Machine builders who sell lathes, feeders and assembly cells need a robot arm that they can bolt beside their own machine and offer as part of it. It has to pick up small turned parts, turn them over and set them down, next to people and without a fence where the cell's risk assessment allows. We want a six-axis collaborative robot arm with an electric two-jaw gripper.

It works two shifts among oil mist and splashes. Cables must not snag on the machine. If power fails, the arm must stop and stay up with its load. A fitter should be able to replace a faulty joint at the customer's site. It is a middle-priced product: cost matters, but not ahead of accuracy and life.

The maker machines, assembles and tests in house, and can buy castings, forgings, mouldings, pressings, sheet metal, extrusions, heat treatment, coatings and populated circuit boards from ordinary suppliers.

| Item | Target or limit |
|---|---|
| Reach | 850 mm from the shoulder axis, tool pointing down |
| Payload | 5 kg, gripper included |
| Travel | ±360° on every axis |
| Speed | 180°/s on every axis |
| Repeatability | ±0.05 mm |
| Contact force to be sensed at the tool | up to 40 N |
| Gripper opening | at least 18 mm |
| Mass with gripper and cable | at most 25 kg |
| Machine's mounting plate | four M8 threads and two 8 mm pins on a 132 mm circle |
| Room at the base | within 110 mm of the base axis, cable entry included |
| Tool face | ISO 9409-1-50-4-M6 |
| Supply | 48 V DC, at most 570 W |
| Environment | IP54, 0 to 50 °C |
| Safety standard | ISO 10218-1 |
| Volume | 4,000 a year |

## Design

I start with the arm stretched out level and the tool pointing down. Links of 425 and 392.2 mm, plus 99.7 mm from wrist 1 to the tool axis, reach 917 mm from the shoulder. Five kilograms there ask 5 × 9.81 × 0.917 = 45 N m. The arm's own weight adds more, and I estimate 115 N m in all. Acceleration comes on top, so I set the three large joints at 150 N m peak. The wrists carry far shorter levers and get 28 N m. Two joint modules, three of each, keep tools and spares down.

**Two full turns and no loose cable**

A cable outside a joint 116 mm across would need 2 × π × 116 = 730 mm of slack for the travel from one end to the other. That loop would catch on the machine. So every joint is hollow, and the wires run along its axis, where they only twist. In a large joint 360° is spread over about 115 mm, or 3,130° a metre. Thick wires would not bear that for long, so each pole is two thin ones, lying loose. The bus is a twisted pair beside them. The plugs are chosen to pass the 16 mm and 9 mm bores.

The gear must be hollow too, and free of play. A two-stage planetary gear with 3 arc minutes of backlash would let the tool move 0.00087 × 917 = 0.8 mm. I take strain wave units with crossed roller bearings, size 25 and size 14, from the stronger series, whose average limits are 140 and 14 N m. The plain series allows 108 and 11 N m, less than long holds ask of shoulder and wrist 1. With the flexspline held, the ratio is 101, so 180°/s means 30 × 101 = 3,030 rpm at the motor. A frameless 85 × 23 motor gives 2.4 N m, or 242 N m through a perfect gear. The large joint therefore needs 62% efficiency for its peak. The small one, with 0.42 N m, needs 66%. A cold, stiff gear may fall short of that, so it has to be tested.

The input shaft runs in two 6805 bearings, or 6803 in the wrists. The rear one is fixed in the housing and takes the gear's thrust. The front one floats in the output flange on a wave washer. An aluminium wire tube turns with the output and carries an absolute encoder ring back to the cap end. At 20 bits one step is 0.0055 mm at 917 mm, so the encoder's resolution won't limit the repeatability.

**Holding with the power off**

A dry friction brake for 1.6 N m, even at a mean radius of 40 mm, needs 1.6 / (2 × 0.35 × 0.040) = 57 N of spring force, and a coil that can hold it off all day. Instead, a small spring raises a pin between the three spokes of a steel star on the rotor. The solenoid only has to push the pin down, and it holds with 1 W.

A star fixed to the rotor would shock the gear, so a disc spring grips it between greased bronze washers: 760 N × 2 faces × 0.08 × 17 mm = 2.1 N m. A shim sets each large one between 1.6 and 2.6 N m, which is 162 to 263 N m at the output. The low end still holds the 115 N m. The gear maker must confirm the high end as a momentary load.

The price is free movement. The joint can turn by up to 120° / 101 = 1.2° before a spoke meets the pin.

**Joining the links**

Flanges with a circle of axial screws would need driver room behind each rim, just where a barrel or a tube flare stands. I use face teeth for the torque and two half clamps with a vee groove to draw the rims together. Two tangential screws close each pair. In the large size, 150 N m at the teeth's 45 mm radius is 3.3 kN, and the 30° flanks turn it into 5.7 kN of separating force. Bending by 150 N m counts like another 2 × 150 / 0.0465 = 6.5 kN on its worst side. Two M4 screws at 3 N m pull about 3.75 kN each, which the vee turns into 2 × π × 3.75 / (2 × tan 38.5°) = 15 kN at a friction of 0.15. The two loads add up to 12.2 kN, and friction round the ring takes some of the 15 kN, so the hold isn't shown yet. It has to be worked out and tested, with larger screws if it falls short. One tooth is 3° wider, so a joint goes back one way only.

The arm sections could be castings, but each would need a long core. Extruded 6061 tube is straight, even and cut to length: 86 × 3 mm above the shoulder and 75 × 2.5 mm in the forearm. The upper tube is weakest at its turned ends, where 150 N m gives about 12 MPa, or 3 × 12 = 36 MPa beside the dowel hole, against a fatigue strength of about 97 MPa. A 60 × 3 mm tube would be three times as flexible. The flanges are bonded on, and a dowel locks each one.

**Making 4,000 a year**

There are 12,000 large housings a year and 4,000 of each wrist housing. That pays for die casting in A380, with straight cores from both ends and from the port. Seats, rims and teeth are machined afterwards. The elbow bend is a curved hollow that no straight core can leave, so it is gravity cast in A356 round a sand core. With 2.5 mm necks under its clamps and a 4.5 mm wall it would reach an estimated 47 MPa, against about 55 MPa for endless life. So its necks are at least 5 mm thick and its wall is 8 mm, which leaves about 47 × 4.5 / 8 = 26 MPa there.

Caps are moulded in PC-ABS, and a foam gasket squeezed by a third seals each one. The mounting plates that carry encoder heads and boards are die-cast. Brake stars and friction washers are stamped. Flanges, shafts, hubs and clamps are turned. The foot is turned from thick tube, 151 mm across at the sole, and narrows to the joint above.

Motors, gears, encoders, solenoids, the force sensor and the gripper are bought. The sensor reads 50 N and 10 N m. At the fingertips, 40 N on a lever of about 155 mm makes 6.2 N m, so it stays in range. An adapter milled from extruded angle holds the gripper, with flat fingers dowelled to its jaws.

A gripper with a free drive could drop its part when the power fails, so this one has a worm gear that locks itself, and a hand release under a cover. The controller chooses between 75 and 300 N. It lets the jaws close with the lower force until the gripper's encoder shows the part's width, and only then grips fully.

**Building and opening it**

Each joint is built and tested as a module: bearing, seal and stator into the housing, then shaft, gear, rotor with its brake, output flange, mounting plate and board. The arm grows from the foot upward, with each section's wires threaded before its last clamp closes. Caps and rubber bands close it, and the gripper goes on last. For service, three screws lift a cap and expose the board and a button that frees the brake by hand. Unplug the wires, roll back the bands, undo the clamps, and the joint comes out.

**Against the targets**

- Reach: met, 917 mm.
- Payload: met within peak torque, but not shown for long holds, whose small margins rest on estimated masses. With the tool pointing down, the shoulder's 115 N m is under its gear's 140 N m average, and a hand stretched out adds less than 15 N m. The fingertips are 99.6 + 93 + 42 = 235 mm out from wrist 1 and the hand's centre about 150 mm, both 99.7 mm to the side. With 4 kg at the fingertips and a 1 kg hand, wrist 1 sees 4 × 9.81 × 0.255 + 1 × 9.81 × 0.180 = 11.8 N m. The last joint and the tool end, about 1.6 kg, add up to 1.6 × 9.81 × 0.1 = 1.6 N m. That makes 13.4 N m, against 14 N m average and 28 N m peak. The 0.6 N m left is used up once a 4 kg part's centre lies 0.6 / (4 × 9.81) = 0.015 m beyond the fingertips, so a part that hangs lower must be lighter if it is held there for long. The load must fall as its centre moves away from the flange. The last joint and the other sections must still be weighed, with a larger gear wherever the average limit is passed, and the heat of the motors and their plugs tested in long holds.
- Travel: the joints and wires allow ±360°, but it is missed at the elbow. The wrist meets the base at an estimated 165°, and software must stop it, as there are no hard stops. The shoulder's travel is limited too, wherever the arm would strike the table that it stands on, and so is the wrists', where the hand would meet the forearm.
- Speed: the ratio suits it; to be tested under load.
- Repeatability: to be tested.
- Force sensing: met, 50 N, as long as the controller takes the tare afresh with each load and tool angle.
- Gripper opening: met, 20 mm.
- Mass: met, 20.85 + 1.0 = 21.85 kg.
- Mounting plate and tool face: met, with four 8.5 mm holes for M8 and two 8 mm pin holes on a 132 mm circle, and four M6 threads on a 50 mm circle round a 31.5 mm recess.
- Room at the base: missed. The gland ends 98.5 mm from the axis, but the cable needs more than the 11.5 mm left to bend, so an angled entry has to be worked out.
- Supply: 570 W is 11.9 A. One large motor at full torque and speed would give 2.4 × 317 = 761 W, so the controller must never ask for both at once, and must share the power among the joints; to be tested.
- IP54 and 0 to 50 °C: to be tested, the bought gripper included, and the PC-ABS caps in oil mist.
- ISO 10218-1: to be tested. Two controllers can each stop a joint, but no safety rating is proven yet, and the gripper, which closes with 38 N a jaw, can still pinch a finger with 150 N a jaw if it is as wide as the part. Fingers that hold the part with less force must be designed against that.
- Volume: the processes suit 4,000 a year. Price: not costed, which must be done before release.
- Life over two shifts: not shown. The gears' life must be worked out from real loads and speeds, and the wires twisted in an endurance test.
- Joint change at the site: possible as described, but how to calibrate the arm afterwards has to be worked out.

Some weak spots remain. After a power cut, shoulder, elbow and wrist 1 can together let a tool that points down at full reach sink by up to 0.0207 × (917 + 492 + 100) = 31 mm, so the need to stay up is missed. How far a moving arm runs on while the star slips isn't worked out either, and the new brake must be sized for it. The elbow bend's 26 MPa is scaled from an estimate, and its break would drop the forearm, so it needs a fatigue test. The gripper's 300 N at a friction of 0.15 holds 45 N, little more than the 39 N weight of a 4 kg part, so heavy parts need shaped fingers, which aren't in the model yet. How much of its grip the locked drive keeps without power must be tested. One short gripper lead stays outside and can snag, so that need is missed too.

What comes next isn't in the model that follows yet, and all four points hold up its release:

1. Replace star and pin in every joint by a spring-applied friction brake that can still be freed by hand, as the sinking tool can crush a hand; its coil's heat and room have to be worked out.
2. Cover the gripper's lead, so that it can't snag. The first wrist leaves the turning hand 99.7 - 39.6 = 60 mm from its axis, and lead and plug already reach 58 mm, so a closer path for them has to be worked out.
3. Ask the buyer: will the limited travel do? A freer elbow needs a new layout of the links.
4. Give the base cable an angled entry, so that it bends within 110 mm of the base axis.

design.py (build123d, millimetres) builds the pieces and their assembly, and ends with product, the parts list, where each made piece names the folder of its shop programs. Its other words: bodies: what moves as one, the first standing still; joins: how the copies of a body hold; joints: a tree, each at 0 in the pose drawn; stops: copies that meet at the end of a range; couples: gears, screws, belts and cables; followers: pushed along until they touch; springs: their two ends; order: each copy with the way it comes from, and how far; show: about six seconds of the product at work; stands: false if it is held, hung or bolted down; mounted: what a wall, door or bench holds; yearly: how many are made in a year; spec: the ratings, loads, sizes and flows of such a product; drives: what moves each axis; tools: tool points with their payload; harnesses: wires and cables with their ends, holds and runs, cut to length; tolerances: datums, sizes and fits that matter, by piece. Part 1 of 3:

FILE: design.py
"""Six-axis collaborative robot arm, 5 kg payload, 850 mm reach, with a two-jaw gripper."""
from functools import cache
from math import comb, cos, hypot, radians, sin, sqrt, tan
from types import SimpleNamespace

from build123d import *


class Sizes(SimpleNamespace):
    """A table of named sizes that several pieces share."""
    __hash__ = object.__hash__


# ---- Axes
SHOULDER_HEIGHT = 162.5
UPPER_ARM = 425
FOREARM = 392.2
SHOULDER_OFFSET = 137.8
ELBOW_OFFSET = 131.2
WRIST_1_OFFSET = 126.7
WRIST_2_OFFSET = 99.7
TOOL_OFFSET = 99.6
TRAVEL = 360  # each way, on every axis
SPEED = 180
RATIO = 101  # flexspline held, circular spline driven: 202 / (202 - 200)
PAYLOAD = 5

FOOT_ANGLE = 97
SHOULDER_ANGLE = 13
ELBOW_ANGLE = 110
WRIST_1_ANGLE = 90 - SHOULDER_ANGLE - ELBOW_ANGLE
TOOL_ANGLE = -82

# ---- Fits and shop sizes
LEAD_IN = 0.4
PRESS = 0.03  # interference on the diameter, between faces held to IT6
DOWEL_PRESS = 0.02  # the seat that holds a small dowel, ISO 2338 m6, is reamed this much under size
SLIP, SNUG = 0.02, 0.01  # on the diameter: play of the bearing ring that floats, interference of the one that the preload holds on its shoulder
BOND = 0.1  # play on the diameter of a bonded seat
CLOSE = 0.04  # each way, on the lengths that set a running gap
STOCK = 0.6  # left on a die casting for the cutter
POURED_STOCK = 1.5  # the same on a gravity casting
DRAFT = 1
PITCH = {2: 0.4, 2.5: 0.45, 3: 0.5, 4: 0.7, 5: 0.8, 6: 1}
CLEAR = {2: 2.4, 2.5: 2.9, 3: 3.4, 4: 4.5, 5: 5.5, 6: 6.6}
HEAD = {2: 3.8, 2.5: 4.5, 3: 5.5, 4: 7, 5: 8.5, 6: 10}  # ISO 4762
KEY = {2: 1.5, 2.5: 2, 3: 2.5, 4: 3, 5: 4, 6: 5}

# ---- Couplings: face teeth on two vee rims, two half clamps, a rubber band. Radii, and lengths from the plane of the teeth
TEETH = 12
ODD_TOOTH = 3  # degrees by which one tooth and one gap are wider, so that two rims mesh in one position only
FLANK = 30  # of teeth and vee, from the plane of the rim
TAKE_UP = 0.3  # room between a clamp's lips and the neck; with teeth and vees held to CLOSE the worst set of pieces uses 0.24 of it
CLAMP_SLIT, CLAMP_GAP = 3, 0.5  # between the halves, and to each shoulder. The screws take 3, 1.3 and 0.7 N m
CLAMP_DRAW = 1  # over the whole take-up each slit closes, and each screw goes in, by this much
BAND_WALL, BAND_SQUEEZE = 1.8, 0.4  # a greased lip on each edge is bent back by the shoulder beside it
BAND_STRETCH = 0.01  # a band is moulded under size, and grips by its own tension
BIG = Sizes(name="Large", skin=57.5, half=5.5,
            bore=42.5, neck=45, rim=48, land=2.2, tip=0.6, root=0.9, clamp=56.7, screw=4, screw_length=16, screw_r=52.5, seat=6, well_d=8)
MID = Sizes(name="Forearm", skin=48.5, half=4.5,
            bore=35, neck=37.5, rim=40.5, land=1.6, tip=0.5, root=0.8, clamp=47.7, screw=3, screw_length=12, screw_r=44.3, seat=4.5, well_d=6.5)
LITTLE = Sizes(name="Small", skin=37.5, half=3.5,
               bore=26.5, neck=28, rim=29.6, land=1.4, tip=0.4, root=0.6, clamp=36.7, screw=2.5, screw_length=12, screw_r=33.6, seat=6, well_d=5.2)

# ---- Joint modules. z runs along the barrel toward the cap, x along the side port. Radii, unless named _d
RIM_SLOPE = 22
CAP_WALL = 2
BEAD_OUT, BEAD_HIGH, CAP_SKIRT = 1.6, 3, 1.5
CAP_PLAY = 0.25  # the skirt centres the cap on the barrel, and passes knocks on to it
GASKET, CAP_GAP, CAP_REBATE = 3, 0.6, 1.5  # closed-cell foam in a rebate of the cap, squeezed by a third
SLIDE_FACE, SLIDE_WALL, SLIDE_LENGTH = 0.8, 1.5, 3.5  # the band's lip runs on the slide ring's face, whose edge shows
STAR_TEETH, STAR_PLAY = 3, 0.3  # the star's spokes are springs: they take its own blow on the pin at full speed, 0.32 J (large) or 0.03 J (small)
SHIM = 0.3  # a keyed bronze washer lies on each side of the star, with MoS2 paste; a shim, DIN 988, lies on the disc spring
# The shim is chosen from 0.1 to 0.5, so that the star slips at 1.6 to 2.6 N m (large, 760 N as drawn) or 0.3 to 0.5 N m (small, 215 N)
FLUTE_D, FLUTE_DEPTH, TAB_PLAY = 3, 1.1, 0.2  # two flutes in the rotor hub take the friction washers' tabs
GROOVE_WIDTH, GROOVE_DEPTH = 1.4, 0.75  # of the O-rings that close the gear's grease room, in cords
WAVE = 1.4  # working height of the spring that preloads the input bearings
PIN_HEAD, PIN_STROKE, PIN_ANGLE = 2.5, 3, 90
SPRING_D, SPRING_WIRE, SPRING_COILS, SPRING_FITTED, SPRING_FREE = 3.4, 0.2, 10, 4.5, 11.5  # 0.2 N with the pin up, 0.35 N with it down
SOLENOID_D, SOLENOID_LENGTH, SOLENOID_THREAD, SOLENOID_PITCH = 11, 20, 6, 0.75
SOLENOID_NOSE, SOLENOID_HOLE, NUT_WINDOW = 5, 6.2, 14  # the nose passes through the mounting plate; a window in its skirt lets the nut driver in
SOLENOID_NUT = (SOLENOID_THREAD, SOLENOID_PITCH, 8, 2)  # tightened with the solenoid's leads turned toward their socket
PLATE, PLATE_OVER_PIN, BOARD, BOARD_POST = 2.5, 11, 1.6, 10
PLATE_DRAFT, PILOT_PLAY, LEG, READER_PAD = 2.5, 0.04, 5.6, 0.5  # the mounting plate is a cast cup that stands on the deck, centred in the barrel
HEAT_PAD, HEAT_GAP, HEAT_PAD_PITCH = (6, 16, 2), 2.5, 12  # soft pads on the plate; the large bridge's two rows of MOSFETs squeeze them by a quarter
RING, READ_GAP = 2, 0.5  # encoder rings
READER, READER_SCREWS = (11, 17, 2.5), [(8.5, -6), (8.5, 6)]
READER_LAP = 5  # how far a read head reaches over its ring
MOTOR_READER_ANGLE = 207
RELIEF_LIP, RELIEF_PITCH, PAIR_BORE = 0.8, 4.4, 1.4  # a strain relief has one bore for the supply and one for the bus
SUPPLY_SIDE, BUS_SIDE = -1, 1
ABUTMENT, SEAL_LEAD = 1.1, 20  # shoulder behind an inner ring, and the angle of the cone that opens the lip seal

LARGE = Sizes(
    name="Large", coupling=BIG, torque=150, barrel=58, end=-60, rim=37, top=66, blend=9,
    crown=[(0, 0, 0, 22), (0.5, 1.7, 0.9, 11), (0.85, 5, 2.4, 3), (1, 12.5, 4.5, 0)],  # share of the cap's height, inset, shift toward the port, slope
    cap_screws=[(46, 52), (42, 180), (46, 308)], cap_rib=False,
    bore=55, gear_face=-52, spline=10, race_face=-42, brim=3, shoulder=-20, land=44,  # gear unit, size 25
    flex=30.7, spline_r=42.5, race=44.8, roller=3, gear_circle=51, output_circle=38.5,
    screw=4, gear_screws=12, gear_screw=30, output_screws=16, output_screw=30,
    spline_ring=(66, 1.5), brim_ring=(91, 1.5),  # O-rings: bore and cord
    floor=-59, boss=22, boss_end=-70,  # output flange
    bearing=(25, 37, 7), bearing_name="6805", bearing_split=28.8, snap=(38.2, 1.5, 2.3), seal=(30, 40, 7), cam_d=28, hub=23.5, lip=-18.5, bulkhead=-16,
    stator=42.5, air_gap=31.5, rotor_bore=25.5, stack=(-10, 13), winding=5.5, stack_rim=2.2, sleeve=46.5, deck=12,  # motor 85 x 23
    shaft_bore_d=21, star_seat_d=30, washer=(50, 1.2, 2.2), cone=0.4, shim_d=42, friction_d=38, friction=1, circlip=(28.6, 1.5, 3.5, 5), encoder=25,
    star_z=20.6, star_thick=1.2, spoke=[(22.5, 4.7, 8.5), (40, 2.3, 20), (46, 1, 0.8)], star_ring=(20.6, 14),  # corners of half a spoke, and between two spokes, with their radii
    tube_d=20, tube_bore_d=16, tube_bearing=(20, 27, 4), tube_bearing_name="6704", nut=(19, 1, 22, 3),
    rib=7, pin_boss_d=10, pin_r=47.5, pin_d=6, pin_top=19.5, pin_length=20, legs=[(50.5, angle) for angle in (30, 150, 270, 330)], plate_screw=30, cap_post=15,
    plate=53.5, board=49, board_shift=2, notch=38, relief=45, relief_d=14, bundle=2.3,
    leads_z=15.1, leads_angle=232, solenoid_leads=315, reader_angle=122, window=(26, 22))
SMALL = Sizes(
    name="Small", coupling=LITTLE, torque=28, barrel=38, end=-43.2, rim=24.5, top=58, blend=5.5,
    crown=[(0, 0, 0, 22), (0.45, 0.6, 0.1, 10), (0.78, 1.5, 0.2, 2.5), (0.94, 3.8, 0.3, 0.5), (1, 9, 0.5, 0)],
    cap_screws=[(28, 58), (28, 180), (28, 302)], cap_rib=True,
    bore=35, gear_face=-37, spline=6, race_face=-30, brim=2, shoulder=-15.5, land=27.5,  # gear unit, size 14
    flex=17.3, spline_r=25, race=27, roller=2, gear_circle=32, output_circle=22,
    screw=3, gear_screws=8, gear_screw=20, output_screws=8, output_screw=20,
    spline_ring=(37, 0.8), brim_ring=(57, 0.8),
    floor=-42, boss=16, boss_end=-50,  # output flange
    bearing=(17, 26, 5), bearing_name="6803", bearing_split=19.9, snap=(27, 1, 1.75), seal=(22, 28, 4), cam_d=20, hub=16.2, lip=-14.5, bulkhead=-12.5,
    stator=25, air_gap=17.5, rotor_bore=13, stack=(-7.5, 6.5), winding=4, stack_rim=1.6, sleeve=28, deck=6.5,  # motor 50 x 14
    shaft_bore_d=13, star_seat_d=22, washer=(30, 0.6, 1.2), cone=0.3, shim_d=30, friction_d=28, friction=0.5, circlip=(21, 1.2, 2.8, 4.2), encoder=16,
    star_z=12, star_thick=0.8, spoke=[(15.5, 2.3, 4), (23.5, 1.3, 12), (27, 0.7, 0.5)], star_ring=(15.5, 12),
    tube_d=12, tube_bore_d=9, tube_bearing=(12, 18, 4), tube_bearing_name="6701", nut=(11, 0.5, 14, 2),
    rib=6, pin_boss_d=7.4, pin_r=29, pin_d=4, pin_top=10.5, pin_length=10, legs=[(31.5, angle) for angle in (45, 135, 270)], plate_screw=25, cap_post=18,
    plate=34.3, board=33, board_shift=0, notch=26.5, relief=28.5, relief_d=10, bundle=1.8,
    leads_z=7.8, leads_angle=243, solenoid_leads=260, reader_angle=157, window=(18, 16))
for size in (LARGE, SMALL):
    size.star = size.spoke[-1][0]
    size.plate_z = size.pin_top + PLATE_OVER_PIN
    size.board_z = size.plate_z + PLATE + BOARD_POST
    size.cap_boss_z = size.board_z + BOARD + size.cap_post
    size.motor_ring_z = size.plate_z - READER_PAD - READER[2] - READ_GAP - RING
    size.motor_ring_bore = size.star_seat_d / 2 - 0.5
    size.output_ring_z = size.plate_z + PLATE + READER_PAD + READER[2] + READ_GAP
    size.pin_floor = size.pin_top - PIN_HEAD - size.pin_length - SPRING_FITTED
    size.teeth_z = size.end - size.coupling.half
    size.front_bearing_z = size.gear_face - 0.5 - size.bearing[2]
    size.wave_z = size.front_bearing_z - WAVE
    size.shim_z = size.star_z - size.friction - SHIM
    size.washer_z = size.shim_z - size.washer[1] - size.cone
    size.circlip_z = size.star_z + size.star_thick + size.friction
    size.mouth = size.end + SLIDE_FACE
    size.rear_bearing_z = size.lip - size.bearing[2]
    size.snap_z = size.rear_bearing_z - size.snap[1] - 0.05
    size.hub_end = size.snap_z - size.snap[1] - size.seal[2]
    size.tube_top = size.output_ring_z + RING + size.nut[3]
    size.plate_thread = size.plate_screw - (size.plate_z + PLATE - size.deck) + 1
    size.gear_thread = size.gear_screw - (size.shoulder - size.race_face) + 1.5

# Housings: the module, how far port and cap are lifted along the barrel, and the port's length to its teeth
MAIN = Sizes(name="Large housing", module=LARGE, lift=0, port=SHOULDER_OFFSET + LARGE.teeth_z)
WRIST_3 = Sizes(name="Third wrist housing", module=SMALL, lift=0, port=WRIST_2_OFFSET + SMALL.teeth_z)
WRIST_1 = Sizes(name="First wrist housing", module=SMALL, lift=15, port=WRIST_3.port)
WRIST_2 = Sizes(name="Second wrist housing", module=SMALL, lift=0, port=WRIST_1_OFFSET + SMALL.teeth_z - WRIST_1.lift)
MAIN.pocket, WRIST_1.pocket, WRIST_2.pocket, WRIST_3.pocket = (38, 1.5), (28, 1.5), (35, 1.1), (28, 1.5)  # cored out round the port: depth, and skin left at the mouth
POST_THREAD = 7
CAP_SEAT = 1.8  # plastic under a cap screw's head

# ---- Foot
FOOT_R, FOOT_RIM, FOOT_CONE = 75.5, 22, 87
FOOT_TEETH = SHOULDER_HEIGHT + LARGE.teeth_z
FOOT_CIRCLE, FOOT_HOLE_D, FOOT_POCKET_D, FOOT_POCKET_Z, FOOT_POCKET_FLARE = 66, 8.5, 17, 23, 25
FOOT_PIN_D, FOOT_PIN_DEPTH = 8, 8.5
FOOT_BORE, FOOT_ROOM = 54.5, 78
FOOT_CAP, FOOT_CAP_SUNK = (110, 8), 0.5  # closes the sole
GLAND_D, GLAND_Z, GLAND_FACE, GLAND_SPOT_D = 16, 17.5, 73.5, 23
EARTH_R, EARTH_THREAD = 48.5, 9  # on the ledge inside the foot, whose seat for the lug is masked against the anodising

# ---- Arm tubes and elbow bend
UPPER = Sizes(coupling=BIG, r=43, collar=10, flare=29,
              wall=3, start=6)
FORE = Sizes(coupling=MID, r=37.5, collar=8.5, flare=27,
             wall=2.5, start=6)
TUBE_SEAT = 0.5  # turned off a tube where its flange sits
SPIGOT = 24  # of the wrist flange in the forearm tube
SHORT_DOWEL = (4, 6)  # one clocks each bonded flange on its tube, locks it and joins the two electrically
SHORT_DOWEL_HOLE = SHORT_DOWEL[0] - DOWEL_PRESS
TUBE_DOWEL_IN, UPPER.dowel_angle, FORE.dowel_angle = 5, 180, 270
UPPER.spot_d, FORE.spot_d = 5, None  # a spot face starts the dowel's drill on the upper arm's steep flares
BEND_IN = ELBOW_OFFSET + LARGE.teeth_z
BEND_OUT = 64.5
BEND_BORES = 40, 32  # tighter than the flanges that it meets, so that the cast necks are at least 5 mm thick
BEND_WALL, BEND_THROAT = 8, 6  # on the inside of the bend the room bulges no further between the two bores, so that metal stays behind both shoulders
BEND_BORED = 9  # past each shoulder, so that the bore runs out into the cored room all round and leaves no ledge
UPPER.length = UPPER_ARM - 2 * (MAIN.port + UPPER.start)
FORE.length = FOREARM - BEND_OUT - FORE.start - WRIST_1.port - LITTLE.half - 1

# ---- Tool end. z = 0 is the tool face, ISO 9409-1-50-4-M6
TOOL_TEETH = TOOL_OFFSET + SMALL.teeth_z
FLANGE_R, FLANGE_PROUD, FLANGE_CIRCLE, FLANGE_RECESS_D, FLANGE_RECESS, FLANGE_PIN_D = 31.5, 6.5, 25, 31.5, 6.2, 6
FLANGE_THICK, SENSOR_PILOT, SENSOR_R, SENSOR_TOP, SENSOR_FLOOR, TOOL_WEB = 15, 15, 30, 23, 19, 26
SENSOR_INNER, SENSOR_OUTER, TOOL_POSTS, TOOL_BOARD_R = 12, 23.5, 17.5, 25
SENSOR_DOWELS = [(11.5, 30, FLANGE_THICK), (SENSOR_OUTER, 180, SENSOR_TOP)]  # radius, angle and level, to the flange and to the housing
SENSOR_THREAD = 6.75
TOOL_RING, TOOL_RING_Z, TOOL_GROOVE = (60, 2), 10, (60.6, 2.6)  # an O-ring closes the sensor's working gap
SOCKET_Z, SOCKET_FACE, SOCKET_SLOT = 30.5, 33.5, (31, 14)
SOCKET_BACK = 8
PLUG_KNEE, PLUG_TAIL, PLUG_NUT, PLUG_KNURL = 13, 24, 7, 18
PLUG_RIBS = [(9, 4.6), (18.5, 4.2), (21.5, 4.1)]  # along the tail, and radius
TOOL_NOTCHES = [(0, 17.5, 10), (125, 19, 6)]  # angle, inner radius, width

# ---- Sockets on the boards: series, middle of the pins, angle
# The trunk's plugs have two rows, so that they pass the wire tubes, and two pins for each pole. The forearm's wires leave the elbow by the fused socket "wrists"
# A wrist's fused outlet has six ways, two of them empty, so that its plug cannot go into the inlet and pass the fuse by
LARGE.sockets = {"port": ("Micro-Fit 2x2", (18, 22), 230), "centre": ("Micro-Fit 2x2", (-33.5, 0), 270), "motor": ("MR30", (7, -34), 90),
                 "brake": ("JST SH 2", (15, 38), 0), "motor encoder": ("JST SH 4", (-28, -16), 117), "output encoder": ("JST SH 6", (-17, 28), 32),
                 "wrists": ("Nano-Fit 2x2 angled", (0, 33), 270), "port bus": ("JST GH 2", (41, 16), 0), "centre bus": ("JST GH 2", (11, 8), 0)}
SMALL.sockets = {"port": ("DF11 2x2", (16, 0), 270), "centre": ("DF11 2x3", (-12, 0), 0), "motor": ("JST VH 3", (-3, -14), 90),
                 "brake": ("JST SH 2", (-11, 21), 0), "motor encoder": ("JST SH 4", (-20, -11), 117), "output encoder": ("JST SH 6", (-19, 14), 57),
                 "port bus": ("JST GH 2", (28, 11), 110), "centre bus": ("JST GH 2", (-11, 5.5), 0)}
TOOL_SOCKETS = {"trunk": ("DF11 2x2", (0, -9.5), 0), "tool": ("JST SH 8", (12.5, 0), 90), "sensor": ("JST SH 6", (-8, 12), 35), "trunk bus": ("JST GH 2", (-11.5, 1.5), 90)}
PEGS = {"Micro-Fit 2x2": (3, [(0, 5.82)]), "Nano-Fit 2x2 angled": (1.7, [(8.43, -1.25), (8.43, 1.25)])}  # diameter and places, as in the catalogue
LARGE.outlet, SMALL.outlet = "wrists", "centre"
TRUNK, FUSED, BUS = ["+48V", "GND"] * 2, ["+48V_OUT", "GND"] * 2, ["BUS_A", "BUS_B"]
PINS = {"port": TRUNK, "centre": TRUNK, "trunk": TRUNK, "port bus": BUS, "centre bus": BUS, "trunk bus": BUS,
        "motor": ["PHASE_U", "PHASE_V", "PHASE_W"], "brake": ["+12V", "BRAKE"], "motor encoder": ["+3V3", "GND", "ENC_A", "ENC_B"],
        "output encoder": ["+3V3", "GND", "ABS_CLK", "ABS_DATA", "ABS_CMD", "ABS_CS"], "sensor": ["+3V3", "GND", "FT_CLK", "FT_DATA", "FT_CMD", "FT_CS"],
        "tool": ["AI2", "AI3", "DI1", "DI0", "+24V_TOOL", "DO1", "DO0", "GND"]}

# ---- Hand, in the tool's frame. The jaws move along y
ADAPTER = (63, 80, 10)
ADAPTER_SPIGOT = (FLANGE_RECESS_D / 2 - 0.05, 3)  # radius and height; its play lets spigot and dowel go in together
LIP, LIP_DEPTH = 5, 24
LIP_SCREWS = [(-14, -17), (14, -17)]  # x, z
SUNK_HEAD = 9  # ISO 10642 M4
TOP_SCREWS = [(-24, 35), (24, 35)]
DOWEL, GRIPPER_PINS = (FLANGE_PIN_D, 12), [(0, -30), (0, 30)]
GRIPPER = (58, 80, 56)
GRIPPER_NOSE, GUIDE = 20, (34, 56, 7)
GRIPPER_LID, GRIPPER_PANEL, GRIPPER_COVER = 5, 58, (16, 10)
GRIPPER_SOCKET_Z = -34
GRIPPER_SOCKET = Location((0, GRIPPER[1] / 2, GRIPPER_SOCKET_Z), (-90, 0, 0))  # flush, so that the plug passes the first wrist
JAW_STROKE, JAW_WIDE, JAW_GAP, PINION_R = 10, 16.5, 1, 11
JAW_Z = -ADAPTER[2] - GRIPPER[2] - GRIPPER_NOSE - GUIDE[2]
FINGER_GAP = 0.3  # the dowels alone locate a finger: its cut and coated top edge stays clear of the jaw
FINGER = [(0, -FINGER_GAP), (17, -FINGER_GAP), (17, -12), (7, -28), (4, -42), (0, -42)]
FINGER_THICK, FINGER_SCREWS = 5, [(4.5, -3.5), (12.5, -8.5)]
FINGER_DOWEL, FINGER_DOWELS, JAW_LUG = (3, 8), [(12.5, -3), (4.5, -9)], (6, 12)
FINGER_DOWEL_HOLE = FINGER_DOWEL[0] - DOWEL_PRESS
SHIELD = (52, 76, 3)
SHIELD_SCREWS = [(-14, -32), (14, -32)]  # x, z

UP = (Align.CENTER, Align.CENTER, Align.MIN)
DOWN = (Align.CENTER, Align.CENTER, Align.MAX)
FLIP = Rot(180, 0, 0)


# ---- Sketches and features that many pieces share
def polar(r, angle, z=0):
    return (r * cos(radians(angle)), r * sin(radians(angle)), z)


def lean(height, angle=DRAFT):
    return height * tan(radians(angle))


def outline(points, plane=Plane.XZ):
    """A closed polygon. On Plane.XZ it is a half section (r, z) to revolve."""
    return plane * Face(Wire.make_polygon([(*p[:2], 0) for p in points]))


def broken(points):
    """A half section whose corners (r, z, c) are chamfered by c."""
    done = []
    for before, p, after in zip(points[-1:] + points[:-1], points, points[1:] + points[:1]):
        if len(p) == 2:
            done.append(p)
            continue
        for q in (before, after):
            share = p[2] / hypot(q[0] - p[0], q[1] - p[1])
            done.append((p[0] + (q[0] - p[0]) * share, p[1] + (q[1] - p[1]) * share))
    return done


def ring_section(inner, outer, low, high, edge=0):
    return broken([(*p, edge) if edge else p for p in ((inner, low), (outer, low), (outer, high), (inner, high))])


def turned(section):
    with BuildPart() as piece:
        revolve(outline(section), Axis.Z)
    return piece.part


def face_groove(ring, z):
    """Half section of an O-ring's groove in a face that looks up, from its outer edge to its inner."""
    middle, half, floor = sum(ring) / 2, GROOVE_WIDTH * ring[1] / 2, z - GROOVE_DEPTH * ring[1]
    return [(middle + half, z), (middle + half, floor), (middle - half, floor), (middle - half, z)]


def vee_rim(c, z=0, way=1):
    """Half section of a coupling's rim, from its bore to its shoulder. The teeth lie at z and look along way."""
    heel = c.land + lean(c.rim - c.neck, FLANK)
    return [(r, z + way * h) for r, h in ((c.bore, c.tip), (c.rim, c.tip), (c.rim, -c.land), (c.neck, -heel), (c.neck, -c.half))]


def gap_spans():
    """Middle and width of each tooth gap, in degrees."""
    widths = [180 / TEETH + more for more in (ODD_TOOTH, *[0] * (TEETH - 2), -ODD_TOOTH)]
    return [(360 * k / TEETH + width / 2, width) for k, width in enumerate(widths)]


def gap_corners(width, z, inner, outer):
    """Corners of one tooth gap along x at height z. Its flanks are radial at z = 0, so that two like rims mesh."""
    half, inset = radians(width / 2), lean(-z, 90 - FLANK)
    side = [(r * cos(half) + inset * sin(half), r * sin(half) - inset * cos(half)) for r in (inner, outer)]
    return side + [(x, -y) for x, y in side[::-1]]


@cache
def tooth_gaps(c):
    with BuildPart() as gaps:
        for middle, width in gap_spans():
            loft([outline(gap_corners(width, z, c.bore - 1, c.rim + 1), Plane.XY.offset(z).rotated((0, 0, middle))) for z in (-c.root, c.tip + 0.2)], ruled=True)
    return gaps.part


@cache
def tapped(d, depth):
    """A blind thread down from z = 0, with the tap drill's run-out and point."""
    core, end = (d - PITCH[d]) / 2, depth + 1.6 * PITCH[d]
    return turned([(0, 0), (d / 2, 0), (d / 2, -depth), (core, -depth), (core, -end), (0, -end - lean(core, 20))])


# ---- Joint housings
def port_plane(h):
    return Plane((h.port, 0, h.lift), x_dir=(0, 0, 1), z_dir=(1, 0, 0))


def sloped(z, slope=RIM_SLOPE, x=0):
    return Plane((x, 0, z), x_dir=(cos(radians(slope)), 0, sin(radians(slope))), z_dir=(-sin(radians(slope)), 0, cos(radians(slope))))


def oval(r, z, slope=RIM_SLOPE, x=0):
    """The cut of a sloping plane through an upright cylinder."""
    return sloped(z, slope, x) * Face(Wire([Edge.make_ellipse(r / cos(radians(slope)), r)]))


def port_neck(j, length):
    """The side port's skin: round at its end, it flows into the barrel along a saddle."""
    r, sunk, rows = j.coupling.skin, j.barrel - 0.25, []
    for k in range(48):
        across, up, _ = polar(1, 90 + 7.5 * k)
        corner = sqrt(j.barrel ** 2 - (r * across) ** 2)
        foot = r + min(2 + j.blend * across ** 2, 0.55 * (sunk / max(abs(across), 0.01) - r))
        poles = [(length, r), ((length + 2 * corner) / 3, r), (corner, r), (sqrt(sunk ** 2 - (foot * across) ** 2), foot)]
        curve = [[sum(comb(3, i) * t ** i * (1 - t) ** (3 - i) * p[n] for i, p in enumerate(poles)) for n in (0, 1)] for t in (0, 0.2, 0.4, 0.6, 0.8, 1)]
        rows.append([Vector(x, out * across, out * up) for x, out in curve + [(0, 0.8 * r)]])
    hoops = [Wire([Edge.make_spline(list(hoop), periodic=True, parameters=list(range(49)))]) for hoop in zip(*rows)]
    return Solid(Shell([Face(hoops[0]), *Shell.make_loft(hoops[:-1]).faces(), *Shell.make_loft(hoops[-2:], ruled=True).faces(), Face(hoops[-1])]))


def port_stub(h):
    """The cast stub that the port's rim is turned from."""
    c = h.module.coupling
    return port_plane(h) * turned([(0, -c.half), (c.rim + STOCK + 0.2, -c.half), (c.rim + STOCK - 0.1, c.tip + STOCK), (0, c.tip + STOCK)])


@cache
def housing_skin(h):
    """Barrel and port as one solid."""
    j, c = h.module, h.module.coupling
    with BuildPart() as skin:
        with Locations(Location((0, 0, j.mouth - STOCK), (0, 0, 180))):
            Cylinder(j.barrel, 3 * j.barrel + h.lift, align=UP)
        with Locations((0, 0, h.lift)):
            add(port_neck(j, h.port - c.half))
        split(bisect_by=sloped(j.rim + h.lift), keep=Keep.BOTTOM)
        add(port_stub(h))
    return skin.part


@cache
def gear_core(j):
    """The room that the die leaves for the gear, round the bearing hub."""
    mouth, seat, hub_end = j.mouth - STOCK, j.shoulder - STOCK, j.hub_end - STOCK
    wall, bearing, lip = j.bore - 0.3, j.bearing[1] / 2 - STOCK, j.bearing[1] / 2 - 1.5 - STOCK
    return turned([(0, mouth), (wall, mouth), (wall - lean(seat - mouth), seat), (j.land + 0.5, seat), (j.land - 0.6, j.shoulder + 0.5),
                   (j.hub + 0.4, j.shoulder + 0.5), (j.hub, hub_end), (bearing, hub_end), (bearing - 0.4, j.lip - STOCK),
                   (lip, j.lip - STOCK), (lip - 0.2, j.bulkhead), (0, j.bulkhead)])


def motor_room(j):
    """The room for stator, brake and encoders, down to the bulkhead."""
    wall, seat, coils, deck = j.bore - 0.4, j.stator - 0.3, j.stator - j.stack_rim + 0.6, j.deck + STOCK
    return turned([(0, j.bulkhead), (coils - 1, j.bulkhead), (coils - 0.2, j.bulkhead + 0.8), (coils, j.stack[0] + STOCK),
                   (seat - lean(j.deck - j.stack[0], 1.5), j.stack[0] + STOCK), (seat, deck), (wall, deck), (wall + lean(90), deck + 90), (0, deck + 90)])


def kidney(inner, outer, span, rib, corner):
    """A pocket between two ribs that stand span degrees apart."""
    with BuildSketch() as pocket:
        Circle(outer)
        Circle(inner, mode=Mode.SUBTRACT)
        with Locations((-rib / 2 / sin(radians(span / 2)), 0)):
            Polygon((0, 0), polar(3 * outer, 180 - span / 2)[:2], polar(3 * outer, 180 + span / 2)[:2], align=None, mode=Mode.INTERSECT)
        fillet(pocket.vertices(), corner)
    return Rot(0, 0, 180) * pocket.face()


def cored_pocket(inner, outer, span, rib, depth, draft=1.5):
    slim = lean(depth, draft)
    corner = 0.35 * (outer - inner)
    with BuildPart() as pocket:
        loft([kidney(inner, outer, span, rib, corner), Pos(0, 0, -depth) * kidney(inner + slim, outer - slim, span, rib + 2 * slim, corner - slim)], ruled=True)
    return pocket.part


@cache
def motor_core(j):
    """The motor's room, and the pockets between the ribs that carry the gear screws. One rib swells to a boss round the brake pin."""
    span, top = 360 / j.gear_screws, j.deck + STOCK
    boss, lead, lead_depth = j.pin_boss_d / 2, j.pin_d / 2 - 0.3, j.deck - j.pin_floor
    with BuildPart() as core:
        with Locations((0, 0, top)), PolarLocations(0, j.gear_screws, start_angle=span / 2):
            add(cored_pocket(j.sleeve, j.bore - 0.9, span, j.rib, top - j.bulkhead))
        with Locations(polar(j.pin_r, PIN_ANGLE, top)):
            Cone(boss + lean(top - j.bulkhead), boss, top - j.bulkhead, align=DOWN, mode=Mode.SUBTRACT)
            Cone(lead - lean(lead_depth, 1.5), lead, lead_depth, align=DOWN)
        add(motor_room(j))
    return core.part


@cache
def port_core(h):
    """The port's bore, the pockets round its rim, and the wires' window into the barrel."""
    j, c = h.module, h.module.coupling
    mouth = port_plane(h).offset(c.tip + STOCK)
    with BuildPart() as core:
        with Locations(mouth.location):
            Cone(c.bore - lean(h.port), c.bore, h.port, align=DOWN)
        with Locations(port_plane(h).offset(-c.half).location), PolarLocations(0, 4):
            add(cored_pocket(c.rim + 0.85, c.skin - h.pocket[1], 90, 2, h.pocket[0], DRAFT))
        Cylinder(j.barrel + 0.5, 4 * j.barrel, rotation=(0, 0, 180), mode=Mode.SUBTRACT)
        with BuildSketch(Plane.YZ.offset(j.barrel + 2)):
            with Locations((0, j.deck + STOCK + 0.5 + j.window[1] / 2)):
                RectangleRounded(*j.window, 5)
        extrude(amount=-10, taper=2)
        add(motor_room(j), mode=Mode.SUBTRACT)
    return core.part


@cache
def housing_casting(h):
    with BuildPart() as casting:
        add(housing_skin(h))
        for core in (gear_core(h.module), motor_core(h.module), port_core(h)):
            add(core, mode=Mode.SUBTRACT)
    return casting.part


def gear_seat(j):
    """The turned line from the barrel's mouth to the land under the flexspline's brim."""
    return [(j.bore + LEAD_IN, j.mouth), (j.bore, j.mouth + LEAD_IN), (j.bore, j.shoulder), (j.land - 0.5, j.shoulder)]


def hub_seats(j):
    """The turned line through the seats of lip seal and rear bearing."""
    seal, bearing, step = j.seal[1] / 2, (j.bearing[1] - SNUG) / 2, j.hub_end + j.seal[2]
    return [(seal + LEAD_IN, j.hub_end), (seal, j.hub_end + LEAD_IN), (seal, step), (bearing + LEAD_IN, step), (bearing, step + LEAD_IN),
            (bearing, j.lip), (bearing - 1.5, j.lip), (bearing - 1.5, j.bulkhead + 1)]


def make_housing(h):
    j, c = h.module, h.module.coupling
    with BuildPart() as housing:
        add(housing_casting(h))
        below = j.mouth - 2
        revolve(outline([(j.barrel + 1, below), (j.barrel + 1, j.mouth), *gear_seat(j), (j.land - 0.5, j.hub_end), *hub_seats(j), (0, j.bulkhead + 1), (0, below)]),
                Axis.Z, mode=Mode.SUBTRACT)
        revolve(outline(ring_section(0, j.snap[0] / 2, j.snap_z, j.rear_bearing_z + 0.05)), Axis.Z, mode=Mode.SUBTRACT)
        revolve(outline([(0, j.stack[0]), (j.stator, j.stack[0]), (j.stator, j.deck - LEAD_IN), (j.stator + LEAD_IN, j.deck),
                         (j.bore, j.deck), (j.bore, j.board_z), (0, j.board_z)]), Axis.Z, mode=Mode.SUBTRACT)
        with Locations(port_plane(h).location):
            add(turned([(0, c.tip), *vee_rim(c)[1:], (c.rim + 1, -c.half), (c.rim + 1, 3), (0, 3)]), mode=Mode.SUBTRACT)
            add(tooth_gaps(c), mode=Mode.SUBTRACT)
        with Locations(Pos(0, 0, j.shoulder) * FLIP), PolarLocations(j.gear_circle, j.gear_screws):
            add(tapped(j.screw, j.gear_thread), mode=Mode.SUBTRACT)
        with Locations(*[polar(*leg, j.deck) for leg in j.legs]):
            add(tapped(3, j.plate_thread), mode=Mode.SUBTRACT)
        with Locations(polar(j.pin_r, PIN_ANGLE, j.deck)):
            Cylinder(j.pin_d / 2, j.deck - j.pin_floor, align=DOWN, mode=Mode.SUBTRACT)
    return housing.part


# ---- Caps
def cap_seat(j):
    return j.rim + CAP_GAP / cos(radians(RIM_SLOPE))


def crown(j, wall=0):
    """The cap's dome, or with wall the room in it."""
    low = cap_seat(j)
    with BuildPart() as dome:
        loft([oval(j.barrel + 0.3 - inset - wall * (1 - share ** 8 / 2), low + share * (j.top - wall - low), slope, shift) for share, inset, shift, slope in j.crown])
    return dome.part


@cache
def cap_outside(j):
    low = cap_seat(j)
    with BuildPart() as cap:
        add(crown(j))
        bead = BEAD_HIGH - 0.8
        loft([oval(j.barrel + BEAD_OUT, low - CAP_SKIRT), oval(j.barrel + BEAD_OUT - lean(CAP_SKIRT + bead), low + bead), oval(j.barrel - 1, low + BEAD_HIGH + 1)], ruled=True)
        if j.cap_rib:
            with Locations((7 - j.barrel, 0, low - lean(j.barrel, RIM_SLOPE))):
                Cone(8.3, 6.8, 40, align=UP)
            split(bisect_by=sloped(low - CAP_SKIRT), keep=Keep.TOP)
        with Locations(*[polar(*at, j.cap_boss_z + CAP_SEAT) for at in j.cap_screws]):
            Cone(3.1, 3.5, 10, align=UP, mode=Mode.SUBTRACT)
    return cap.part


@cache
def cap_inside(j):
    with BuildPart() as room:
        add(crown(j, CAP_WALL))
        loft([oval(j.barrel + CAP_PLAY, cap_seat(j) - CAP_SKIRT - 0.5), oval(j.barrel + CAP_PLAY - 0.1, cap_seat(j) + CAP_REBATE)], ruled=True)
        with Locations(*[polar(*at, j.cap_boss_z) for at in j.cap_screws]):
            Cone(4.8, 5.2, 10, align=UP, mode=Mode.SUBTRACT)
            Cylinder(CLEAR[3] / 2, CAP_SEAT, align=UP)
    return room.part


def make_cap(j):
    with BuildPart() as cap:
        add(cap_outside(j))
        add(cap_inside(j), mode=Mode.SUBTRACT)
    return cap.part


def make_cap_gasket(j):
    with BuildPart() as gasket:
        with BuildSketch():
            for r, mode in ((j.barrel, Mode.ADD), (j.bore, Mode.SUBTRACT)):
                Ellipse(r / cos(radians(RIM_SLOPE)), r, mode=mode)
        extrude(amount=GASKET)
    return gasket.part


# ---- Couplings
def clamp_section(c):
    side, lips, root = c.half - CLAMP_GAP, c.neck + TAKE_UP, c.rim + TAKE_UP + 0.1
    vee = [(r, c.land + lean(c.rim - r, FLANK)) for r in (lips, root)]
    return broken([(lips, -side), (c.clamp, -side, LEAD_IN), (c.clamp, side, LEAD_IN), (lips, side), *vee, *[(r, -z) for r, z in vee[::-1]]])


def clamp_thread(c):
    return c.screw_length - c.seat - CLAMP_SLIT / 2 + CLAMP_DRAW + 1.5 * PITCH[c.screw]


def make_half_clamp(c):
    with BuildPart() as clamp:
        revolve(outline(clamp_section(c)), Axis.Z)
        split(bisect_by=Plane.ZX.offset(CLAMP_SLIT / 2), keep=Keep.TOP)
        with Locations(Plane((c.screw_r, c.seat, 0), z_dir=(0, 1, 0)).location):
            Cylinder(CLEAR[c.screw] / 2, c.seat, align=DOWN, mode=Mode.SUBTRACT)
            Cylinder(c.well_d / 2, c.clamp, align=UP, mode=Mode.SUBTRACT)
        with Locations(Plane((-c.screw_r, CLAMP_SLIT / 2, 0), z_dir=(0, -1, 0)).location):
            add(tapped(c.screw, clamp_thread(c)), mode=Mode.SUBTRACT)
    return clamp.part


def band_edge(c):
    """One edge of a band as moulded, from its bore over the lip to its back. Fitted, the bore lies on the clamp."""
    bore, side, tip = c.clamp * (1 - BAND_STRETCH), c.half - 1.3, c.half + BAND_SQUEEZE
    return [(bore, side), (bore + BAND_WALL / 2, side), (bore, tip - 0.8), (bore + 0.4, tip), (bore + BAND_WALL, side + 0.5)]


def make_band(c):
    return turned(band_edge(c) + [(r, -z) for r, z in band_edge(c)[::-1]])


# ---- Turned pieces of a joint
def output_flange_section(j):
    c, seat, bearing, rim = j.coupling, j.tube_d / 2 + 0.5, (j.bearing[1] + SLIP) / 2, j.bore - 0.5
    neck, step = j.bore - SLIDE_WALL - 0.2, j.end + SLIDE_LENGTH + 0.5  # clear of the slide ring
    return broken([(seat, j.boss_end, LEAD_IN), (j.boss, j.boss_end, LEAD_IN), (j.boss, j.floor), (c.bore, j.floor), *vee_rim(c, j.teeth_z, -1),
                   (neck, j.end, 0.3), (neck, step), (rim, step), (rim, j.gear_face + 1.5, LEAD_IN),
                   (j.spline_r, j.gear_face + 1.5, LEAD_IN), (j.spline_r, j.gear_face), (bearing, j.gear_face, LEAD_IN), (bearing, j.wave_z), (seat, j.wave_z)])


def make_output_flange(j):
    with BuildPart() as flange:
        revolve(outline(output_flange_section(j)), Axis.Z)
        revolve(outline(face_groove(j.spline_ring, j.gear_face)), Axis.Z, mode=Mode.SUBTRACT)
        with Locations(Pos(0, 0, j.teeth_z) * FLIP):
            add(tooth_gaps(j.coupling), mode=Mode.SUBTRACT)
        with Locations((0, 0, j.gear_face)), PolarLocations(j.output_circle, j.output_screws):
            Cylinder(CLEAR[j.screw] / 2, j.gear_face - j.floor, align=DOWN, mode=Mode.SUBTRACT)
    return flange.part


def slide_ring_section(j):
    bore, seat, top = j.bore - SLIDE_WALL, j.bore + 0.045, j.end + SLIDE_LENGTH
    return broken([(bore, j.end), (j.barrel, j.end), (j.barrel, j.mouth), (seat, j.mouth), (seat, top, LEAD_IN), (bore, top)])


def make_slide_ring(j):
    return turned(slide_ring_section(j))


def input_shaft_section(j):
    bore, journal, seal, cam, hub = j.shaft_bore_d / 2, j.bearing[0] / 2 + 0.004, j.seal[0] / 2, (j.cam_d + PRESS) / 2, hub_bore(j) + PRESS / 2
    front, rear, cam_end, abutment = j.front_bearing_z, j.rear_bearing_z, j.gear_face + j.spline, j.bearing[0] / 2 + ABUTMENT
    return broken([(bore, front), (journal, front, LEAD_IN), (journal, front + j.bearing[2]), (cam, front + j.bearing[2], 0.3), (cam, cam_end), (seal, cam_end),
                   (seal, rear - lean(seal - abutment, 90 - SEAL_LEAD)), (abutment, rear), (journal, rear), (journal, j.lip - 0.3, 0.2),
                   (hub, j.lip - 0.3), (hub, j.motor_ring_z - 1, LEAD_IN), (bore, j.motor_ring_z - 1)])


def make_input_shaft(j):
    return turned(input_shaft_section(j))


def hub_floor(j):
    """Where the rotor hub stops on the spacer, which clamps the rear bearing's inner ring."""
    return j.stack[1] - 9


def hub_bore(j):
    return j.bearing[0] / 2 - 0.5


def bearing_spacer_section(j):
    return ring_section(hub_bore(j) + 0.08, j.bearing[0] / 2 + ABUTMENT, j.lip, hub_floor(j))


def make_bearing_spacer(j):
    return turned(bearing_spacer_section(j))


def rotor_hub_section(j):
    bore, seat, star, ring = hub_bore(j), j.rotor_bore - BOND / 4, j.star_seat_d / 2 - 0.03, j.motor_ring_bore - BOND / 4
    low, stop, groove, top = j.stack[0] - 2, j.stack[1] + 2, j.circlip_z - 0.1, j.motor_ring_z + RING
    return broken([(bore, hub_floor(j)), (j.rotor_bore - 2.5, hub_floor(j)), (j.rotor_bore - 2.5, low), (seat, low, LEAD_IN), (seat, stop),
                   (j.rotor_bore + 2.3, stop), (j.rotor_bore + 2.3, j.washer_z), (star, j.washer_z), (star, groove), (j.circlip[0] / 2, groove),
                   (j.circlip[0] / 2, groove + j.circlip[1] + 0.1), (star, groove + j.circlip[1] + 0.1), (star, j.motor_ring_z, 0.1),  # groove DIN 471
                   (ring, j.motor_ring_z), (ring, top, 0.3), (bore, top)])


def flutes(j):
    """They stand across the circlip's gap, and end below the lower friction washer."""
    return [polar(j.star_seat_d / 2 + FLUTE_D / 2 - FLUTE_DEPTH, angle, j.shim_z) for angle in (90, 270)]


def make_rotor_hub(j):
    with BuildPart() as hub:
        revolve(outline(rotor_hub_section(j)), Axis.Z)
        with Locations(*flutes(j)):
            Cylinder(FLUTE_D / 2, j.plate_z - j.shim_z, align=UP, mode=Mode.SUBTRACT)
    return hub.part


def wire_tube_section(j):
    """The inner output shaft: it guards the wires, and brings the output angle back to the encoder ring, which a nut clamps on its shoulder."""
    r, bore, thread, low, seat_end = (j.tube_d - SNUG) / 2, j.tube_bore_d / 2, j.nut[0] / 2, j.boss_end - 1, j.wave_z - 0.1
    seat, collar = j.tube_d / 2 + 0.5 + PRESS / 2, j.tube_d / 2 + 2
    return broken([(bore, low, 1), (collar, low), (collar, j.boss_end), (seat, j.boss_end), (seat, seat_end, 0.3), (r, seat_end),
                   (r, j.output_ring_z, 0.1), (thread, j.output_ring_z), (thread, j.tube_top, 0.3), (bore, j.tube_top)])


def make_wire_tube(j):
    return turned(wire_tube_section(j))


def brake_pin_section(j):
    shank, head = j.pin_d / 2 - 0.06, j.pin_d / 2 + 1.5
    return broken([(0, -PIN_HEAD - j.pin_length), (shank, -PIN_HEAD - j.pin_length, 0.2), (shank, -PIN_HEAD), (head, -PIN_HEAD), (head, 0, 0.3), (0, 0)])


def make_brake_pin(j):
    return turned(brake_pin_section(j))


def make_brake_spring():
    return turned(ring_section(SPRING_D / 2 - SPRING_WIRE, SPRING_D / 2, 0, SPRING_FITTED))


# ---- Brake star, mounting plate and drive board
def star_corners(j):
    """Corners (x, y, radius) of the brake star."""
    ring, radius = j.star_ring
    one = [*[(x, -y, r) for x, y, r in j.spoke], *j.spoke[::-1], (*polar(ring, 180 / STAR_TEETH)[:2], radius)]
    return [(*tuple(Vector(x, y).rotate(Axis.Z, 360 * k / STAR_TEETH))[:2], r) for k in range(STAR_TEETH) for x, y, r in one]


def make_brake_star(j):
    with BuildPart() as star:
        with BuildSketch() as blank:
            Polygon(*[corner[:2] for corner in star_corners(j)], align=None)
            for x, y, r in star_corners(j):
                fillet(blank.vertices().sort_by_distance((x, y, 0))[0], r)
            Circle((j.star_seat_d + STAR_PLAY) / 2, mode=Mode.SUBTRACT)  # its ring flexes too, and must not pinch the hub
        extrude(amount=j.star_thick)
    return star.part


def make_friction_washer(j):
    with BuildPart() as washer:
        with BuildSketch(mode=Mode.PRIVATE) as hole:
            Circle(j.star_seat_d / 2 + 0.05)
            with Locations(*[at[:2] for at in flutes(j)]):
                Circle((FLUTE_D - TAB_PLAY) / 2, mode=Mode.SUBTRACT)
        with BuildSketch():
            Circle(j.friction_d / 2)
            add(hole.sketch, mode=Mode.SUBTRACT)
        extrude(amount=j.friction)
    return washer.part


def wire_notches(j):
    """Angle, inner radius and width of the notches by which wires pass plate and board. The first lets a trunk plug through."""
    return [(0, j.relief - j.relief_d / 2, j.relief_d), (MOTOR_READER_ANGLE, j.notch + 1, 6), (j.leads_angle, j.notch, 10)]


def notch_sketch(notches):
    with BuildSketch() as slots:
        for angle, inner, width in notches:
            with Locations(Location(polar(inner + 15, angle), angle)):
                SlotOverall(30, width)
    return slots.sketch


def reader_place(j, under):
    """A read head's seat: under the plate for the motor, on it for the output."""
    if under:
        return Rot(0, 0, MOTOR_READER_ANGLE) * Pos(j.encoder - READER_LAP, 0, j.plate_z - READER_PAD) * FLIP
    return Rot(0, 0, j.reader_angle) * Pos(j.encoder - READER_LAP, 0, j.plate_z + PLATE + READER_PAD)


def reader_screws(j):
    return [tuple((reader_place(j, under) * Pos(*at)).position)[:2] for under in (True, False) for at in READER_SCREWS]


def heat_pads(j):
    """Only the large bridge needs them: a small one loses under 1 W."""
    x, y = j.sockets["motor"][1]
    return [(x + side * HEAT_PAD_PITCH / 2, y) for side in (-1, 1) if j is LARGE]


def tube_bearing_seat(j):
    """The turned line through the plate's boss."""
    seat, lip = (j.tube_bearing[1] + SLIP) / 2, j.plate_z + j.tube_bearing[2]
    return [(seat + LEAD_IN + 0.2, j.plate_z - 0.2), (seat, j.plate_z + LEAD_IN), (seat, lip), (seat - 0.8, lip), (seat - 0.8, lip + 2)]


@cache
def plate_outside(j):
    """The cast plate as the die's upper half forms it: skirt, bearing boss, posts for the board, and seats for read head and heat pads."""
    foot, top, boss = j.deck - STOCK, j.plate_z + PLATE, j.tube_bearing[1] / 2 + 1.7
    boss_top = j.plate_z + j.tube_bearing[2] + 1.2
    with BuildPart() as plate:
        revolve(outline([(0, foot), (j.bore + 0.5, foot), (j.plate, top), (boss + 0.2, top), (boss, boss_top), (0, boss_top)]), Axis.Z)
        with Locations(*[polar(*at, top) for at in j.cap_screws]):
            Cone(3.3, 3, BOARD_POST + STOCK, align=UP)
        with Locations(reader_place(j, False) * Pos(READER[0] / 2 + 0.5, 0, STOCK)):
            Box(READER[0] - 1.5, READER[1], READER_PAD + STOCK, align=DOWN)
        for at in heat_pads(j):
            with BuildSketch(Plane.XY.offset(top)), Locations(at):
                RectangleRounded(HEAT_PAD[0] + 0.4, HEAT_PAD[1] + 0.4, 1.5)
            extrude(amount=BOARD_POST - HEAT_GAP, taper=PLATE_DRAFT)
    return plate.part

@cache
def plate_room(j):
    """The room under the plate, between the legs that take its screws."""
    foot, top = j.deck - STOCK, j.plate_z + PLATE
    grown = lambda notches, by: notch_sketch([(angle, inner - by, width + 2 * by) for angle, inner, width in notches])
    legs = grown([(angle, r - LEG / 2, LEG) for r, angle in j.legs], lean(j.plate_z - foot, PLATE_DRAFT))
    notches, window = grown(wire_notches(j), lean(top - foot, PLATE_DRAFT)), notch_sketch([(PIN_ANGLE, j.pin_r - NUT_WINDOW / 2, NUT_WINDOW)])
    with BuildPart() as room:
        revolve(outline(broken([(0, foot), (j.bore + 0.5 - PLATE, foot), (j.plate + 0.2 - PLATE, j.plate_z, 0.8), (0, j.plate_z)])), Axis.Z)
        for leg in legs.faces():
            extrude(Pos(0, 0, j.plate_z) * leg, amount=foot - j.plate_z, taper=PLATE_DRAFT, mode=Mode.SUBTRACT)
        with Locations(reader_place(j, True) * Pos(READER[0] / 2 + 0.5, 0, STOCK)):
            Box(READER[0] - 1.5, READER[1], READER_PAD + STOCK, align=DOWN, mode=Mode.SUBTRACT)
        for slots, to in ((notches, top), (window, j.plate_z)):
            extrude(Pos(0, 0, foot) * slots, amount=to - foot, taper=PLATE_DRAFT)
        with Locations((0, 0, j.plate_z)):
            Cone(j.tube_bearing[1] / 2 - 0.3, j.tube_bearing[1] / 2 - 1.3, j.tube_bearing[2] + 1.2, align=UP)
    return room.part


def plate_pilot(j):
    pilot = j.bore - PILOT_PLAY / 2
    return [(pilot - LEAD_IN, j.deck), (pilot, j.deck + LEAD_IN), (pilot, j.deck + 9)]


def make_mounting_plate(j):
    with BuildPart() as plate:
        add(plate_outside(j))
        add(plate_room(j), mode=Mode.SUBTRACT)
        revolve(outline([(0, j.deck), *plate_pilot(j), (j.barrel, j.deck + 9), (j.barrel, j.deck - 2), (0, j.deck - 2)]), Axis.Z, mode=Mode.SUBTRACT)
        seat = tube_bearing_seat(j)
        revolve(outline([(0, seat[0][1]), *seat, (0, seat[-1][1])]), Axis.Z, mode=Mode.SUBTRACT)
        split(bisect_by=Plane.XY.offset(j.board_z), keep=Keep.BOTTOM)
        with Locations(*[reader_place(j, under) * Pos(0.5, 0) for under in (True, False)]):
            Box(READER[0], READER[1] + 1, READER[2], align=(Align.MIN, Align.CENTER, Align.MIN), mode=Mode.SUBTRACT)
        with Locations(*[polar(*at, j.board_z) for at in j.cap_screws]):
            add(tapped(3, POST_THREAD), mode=Mode.SUBTRACT)
        for d, spots in ((CLEAR[3], [polar(*leg) for leg in j.legs]), (2, reader_screws(j)), (SOLENOID_HOLE, [polar(j.pin_r, PIN_ANGLE)])):
            with Locations(*spots):
                Cylinder(d / 2, j.board_z, align=UP, mode=Mode.SUBTRACT)
    return plate.part


def make_drive_board(j):
    with BuildPart() as board:
        with BuildSketch():
            with Locations((j.board_shift, 0)):
                Circle(j.board)
            Circle(j.relief_d / 2, mode=Mode.SUBTRACT)  # it lifts off over the centre plug
            add(notch_sketch(wire_notches(j) + [(j.reader_angle, j.notch + 1, 6), (PIN_ANGLE, j.pin_r - SOLENOID_D / 2 - 1, SOLENOID_D + 2)]), mode=Mode.SUBTRACT)
            with Locations(*[polar(*at) for at in j.cap_screws]):
                Circle(1.6, mode=Mode.SUBTRACT)
            for kind, at, turn in (socket for socket in j.sockets.values() if socket[0] in PEGS):
                with Locations(Location(at, turn)), Locations(*PEGS[kind][1]):
                    Circle(PEGS[kind][0] / 2, mode=Mode.SUBTRACT)
        extrude(amount=BOARD)
    return board.part


# ---- Foot, tubes and elbow bend
def foot_section():
    seat, stop = FOOT_CAP[0] / 2, FOOT_CAP[1] + FOOT_CAP_SUNK
    return broken([(seat, 0, 1), (FOOT_R, 0, 0.5), (FOOT_R, FOOT_RIM), (BIG.skin, FOOT_CONE), (BIG.skin, FOOT_TEETH - BIG.half, 0.3),
                   *vee_rim(BIG, FOOT_TEETH)[::-1], (BIG.bore, FOOT_ROOM, 0.5), (FOOT_BORE, FOOT_ROOM), (FOOT_BORE, stop), (seat, stop)])


def foot_pocket():
    """A bolt pocket along x: the middle of its round end, and the two ends of one flaring side."""
    middle = Vector(FOOT_CIRCLE + 0.5, 0)
    start = middle + polar(FOOT_POCKET_D / 2, 90 + FOOT_POCKET_FLARE)
    return [tuple(p)[:2] for p in (middle, start, start + polar(20, FOOT_POCKET_FLARE))]


def make_foot():
    with BuildPart() as foot:
        revolve(outline(foot_section()), Axis.Z)
        with Locations((0, 0, FOOT_TEETH)):
            add(tooth_gaps(BIG), mode=Mode.SUBTRACT)
        with BuildSketch(Plane.XY.offset(FOOT_POCKET_Z)):
            middle, *side = foot_pocket()
            with PolarLocations(0, 4, start_angle=45):
                Polygon(*side[::-1], *[(x, -y) for x, y in side], align=None)
                with Locations(middle):
                    Circle(FOOT_POCKET_D / 2)
        extrude(amount=FOOT_CONE, mode=Mode.SUBTRACT)
        with PolarLocations(FOOT_CIRCLE, 4, start_angle=45):
            Cylinder(FOOT_HOLE_D / 2, FOOT_POCKET_Z, align=UP, mode=Mode.SUBTRACT)
        with PolarLocations(FOOT_CIRCLE, 2, start_angle=90):
            Cylinder(FOOT_PIN_D / 2, FOOT_PIN_DEPTH, align=UP, mode=Mode.SUBTRACT)
        with Locations(Pos(-EARTH_R, 0, FOOT_ROOM) * FLIP):
            add(tapped(4, EARTH_THREAD), mode=Mode.SUBTRACT)
        with Locations(Location((GLAND_FACE, 0, GLAND_Z), (0, 90, 0))):
            Cylinder(GLAND_SPOT_D / 2, 5, align=UP, mode=Mode.SUBTRACT)
            Cylinder(GLAND_D / 2, GLAND_FACE - FOOT_BORE + 2, align=DOWN, mode=Mode.SUBTRACT)  # M16 x 1.5
    return foot.part


def dowel_seat(t, r, z):
    """The outer end of a radial dowel in an arm tube; z looks outward."""
    return Rot(0, 0, t.dowel_angle) * Pos(r, 0, z) * Rot(0, 90, 0)


def flare_dowel(t, z=0):
    return dowel_seat(t, t.r + 2, t.flare - TUBE_DOWEL_IN + z)


def wrist_dowel(z):
    return dowel_seat(FORE, FORE.r - 0.1, z)


UPPER.dowels = [flare_dowel(UPPER, -UPPER.start), dowel_seat(UPPER, UPPER.r + 2, UPPER.length + UPPER.start - UPPER.flare + TUBE_DOWEL_IN)]
FORE.dowels = [flare_dowel(FORE, -FORE.start), wrist_dowel(FORE.length - SPIGOT / 2)]
WRIST_DOWEL = wrist_dowel(LITTLE.half + 1 + SPIGOT / 2)


def flare_section(t):
    c, socket = t.coupling, t.r - TUBE_SEAT
    return broken([*vee_rim(c, 0, -1), (c.skin, c.half, 0.3), (c.skin, t.collar), (t.r + 0.3, t.flare),
                   (socket, t.flare, 0.3), (socket, t.start), (t.r - t.wall, t.start), (t.r - t.wall, 3), (c.bore, 3)])


def make_tube_flare(t):
    with BuildPart() as flare:
        revolve(outline(flare_section(t)), Axis.Z)
        with Locations(FLIP):
            add(tooth_gaps(t.coupling), mode=Mode.SUBTRACT)
        with Locations(flare_dowel(t)):
            Cylinder(SHORT_DOWEL_HOLE / 2, 2 * SHORT_DOWEL[1], mode=Mode.SUBTRACT)
            if t.spot_d:
                Cylinder(t.spot_d / 2, SHORT_DOWEL[1], align=UP, mode=Mode.SUBTRACT)
    return flare.part


def pinned_tube(t, section):
    with BuildPart() as tube:
        revolve(outline(section), Axis.Z)
        with Locations(*t.dowels):
            Cylinder(SHORT_DOWEL[0] / 2, 2 * SHORT_DOWEL[1], mode=Mode.SUBTRACT)
    return tube.part


def upper_tube_section():
    t = UPPER
    seat, lap = t.r - TUBE_SEAT - BOND / 2, t.flare - t.start + 0.2
    return broken([(t.r - t.wall, 0), (seat, 0, LEAD_IN), (seat, lap), (t.r, lap), (t.r, t.length - lap), (seat, t.length - lap), (seat, t.length, LEAD_IN), (t.r - t.wall, t.length)])


def make_upper_tube():
    return pinned_tube(UPPER, upper_tube_section())


def forearm_tube_section():
    t = FORE
    seat, lap, socket = t.r - TUBE_SEAT - BOND / 2, t.flare - t.start + 0.2, t.r - t.wall + TUBE_SEAT
    return broken([(t.r - t.wall, 0), (seat, 0, LEAD_IN), (seat, lap), (t.r, lap), (t.r, t.length), (socket, t.length, LEAD_IN),
                   (socket, t.length - SPIGOT - 1), (t.r - t.wall, t.length - SPIGOT - 1)])


def make_forearm_tube():
    return pinned_tube(FORE, forearm_tube_section())


def wrist_flange_section():
    c, spigot, stop = LITTLE, FORE.r - FORE.wall + TUBE_SEAT - BOND / 2, LITTLE.half + 1
    return broken([*vee_rim(c, 0, -1), (c.skin, c.half), (c.skin, stop), (spigot, stop), (spigot, stop + SPIGOT, LEAD_IN),
                   (spigot - 2.5, stop + SPIGOT), (spigot - 2.5, stop + 5), (c.bore, stop + 3)])


def make_wrist_flange():
    with BuildPart() as flange:
        revolve(outline(wrist_flange_section()), Axis.Z)
        with Locations(FLIP):
            add(tooth_gaps(LITTLE), mode=Mode.SUBTRACT)
        with Locations(WRIST_DOWEL):
            Cylinder(SHORT_DOWEL_HOLE / 2, 2 * SHORT_DOWEL[1], mode=Mode.SUBTRACT)
    return flange.part


BEND_ENDS = [(Sizes(bore=bore, neck=c.neck, rim=c.rim, half=c.half, land=c.land, tip=c.tip, root=c.root), end) for c, bore, end in
             zip((BIG, MID), BEND_BORES, (Plane((BEND_IN, 0, 0), x_dir=(0, 0, 1), z_dir=(1, 0, 0)), Plane.XY.offset(BEND_OUT)))]


def bend_body(wall=0):
    """The elbow bend between its shoulders, or with wall the room in it, which narrows to the rims' bores."""
    hoops, (first, last) = [], BEND_BORES
    for k in range(13):
        angle, share = radians(7.5 * k), (k / 12) ** 2 * (3 - k / 6)
        r = BIG.skin + (MID.skin - BIG.skin) * share - wall
        throat = r
        if wall:
            r = {0: first - POURED_STOCK, 1: r - 5, 11: r - 4, 12: last - POURED_STOCK}.get(k, r)
            throat = first + (last - first) * k / 12 - POURED_STOCK + BEND_THROAT * sin(2 * angle)
        centre = ((BEND_IN - BIG.half) * (1 - sin(angle)), 0, (BEND_OUT - MID.half) * (1 - cos(angle)))
        across = Plane(centre, x_dir=(sin(angle), 0, cos(angle)), z_dir=(-cos(angle), 0, sin(angle)))
        hoops.append(Face(Wire.make_circle((throat + r) / 2, across.shift_origin(across.from_local_coords(((throat - r) / 2, 0))))))
    with BuildPart() as body:
        loft(hoops)
    return body.part


def make_elbow_bend():
    with BuildPart() as bend:
        add(bend_body())
        add(bend_body(BEND_WALL), mode=Mode.SUBTRACT)
        for c, end in BEND_ENDS:
            with Locations(end.location):
                add(turned([*vee_rim(c), (c.bore, -c.half)]))
                Cylinder(c.bore, c.half + BEND_BORED, align=DOWN, mode=Mode.SUBTRACT)
                add(tooth_gaps(c), mode=Mode.SUBTRACT)
    return bend.part
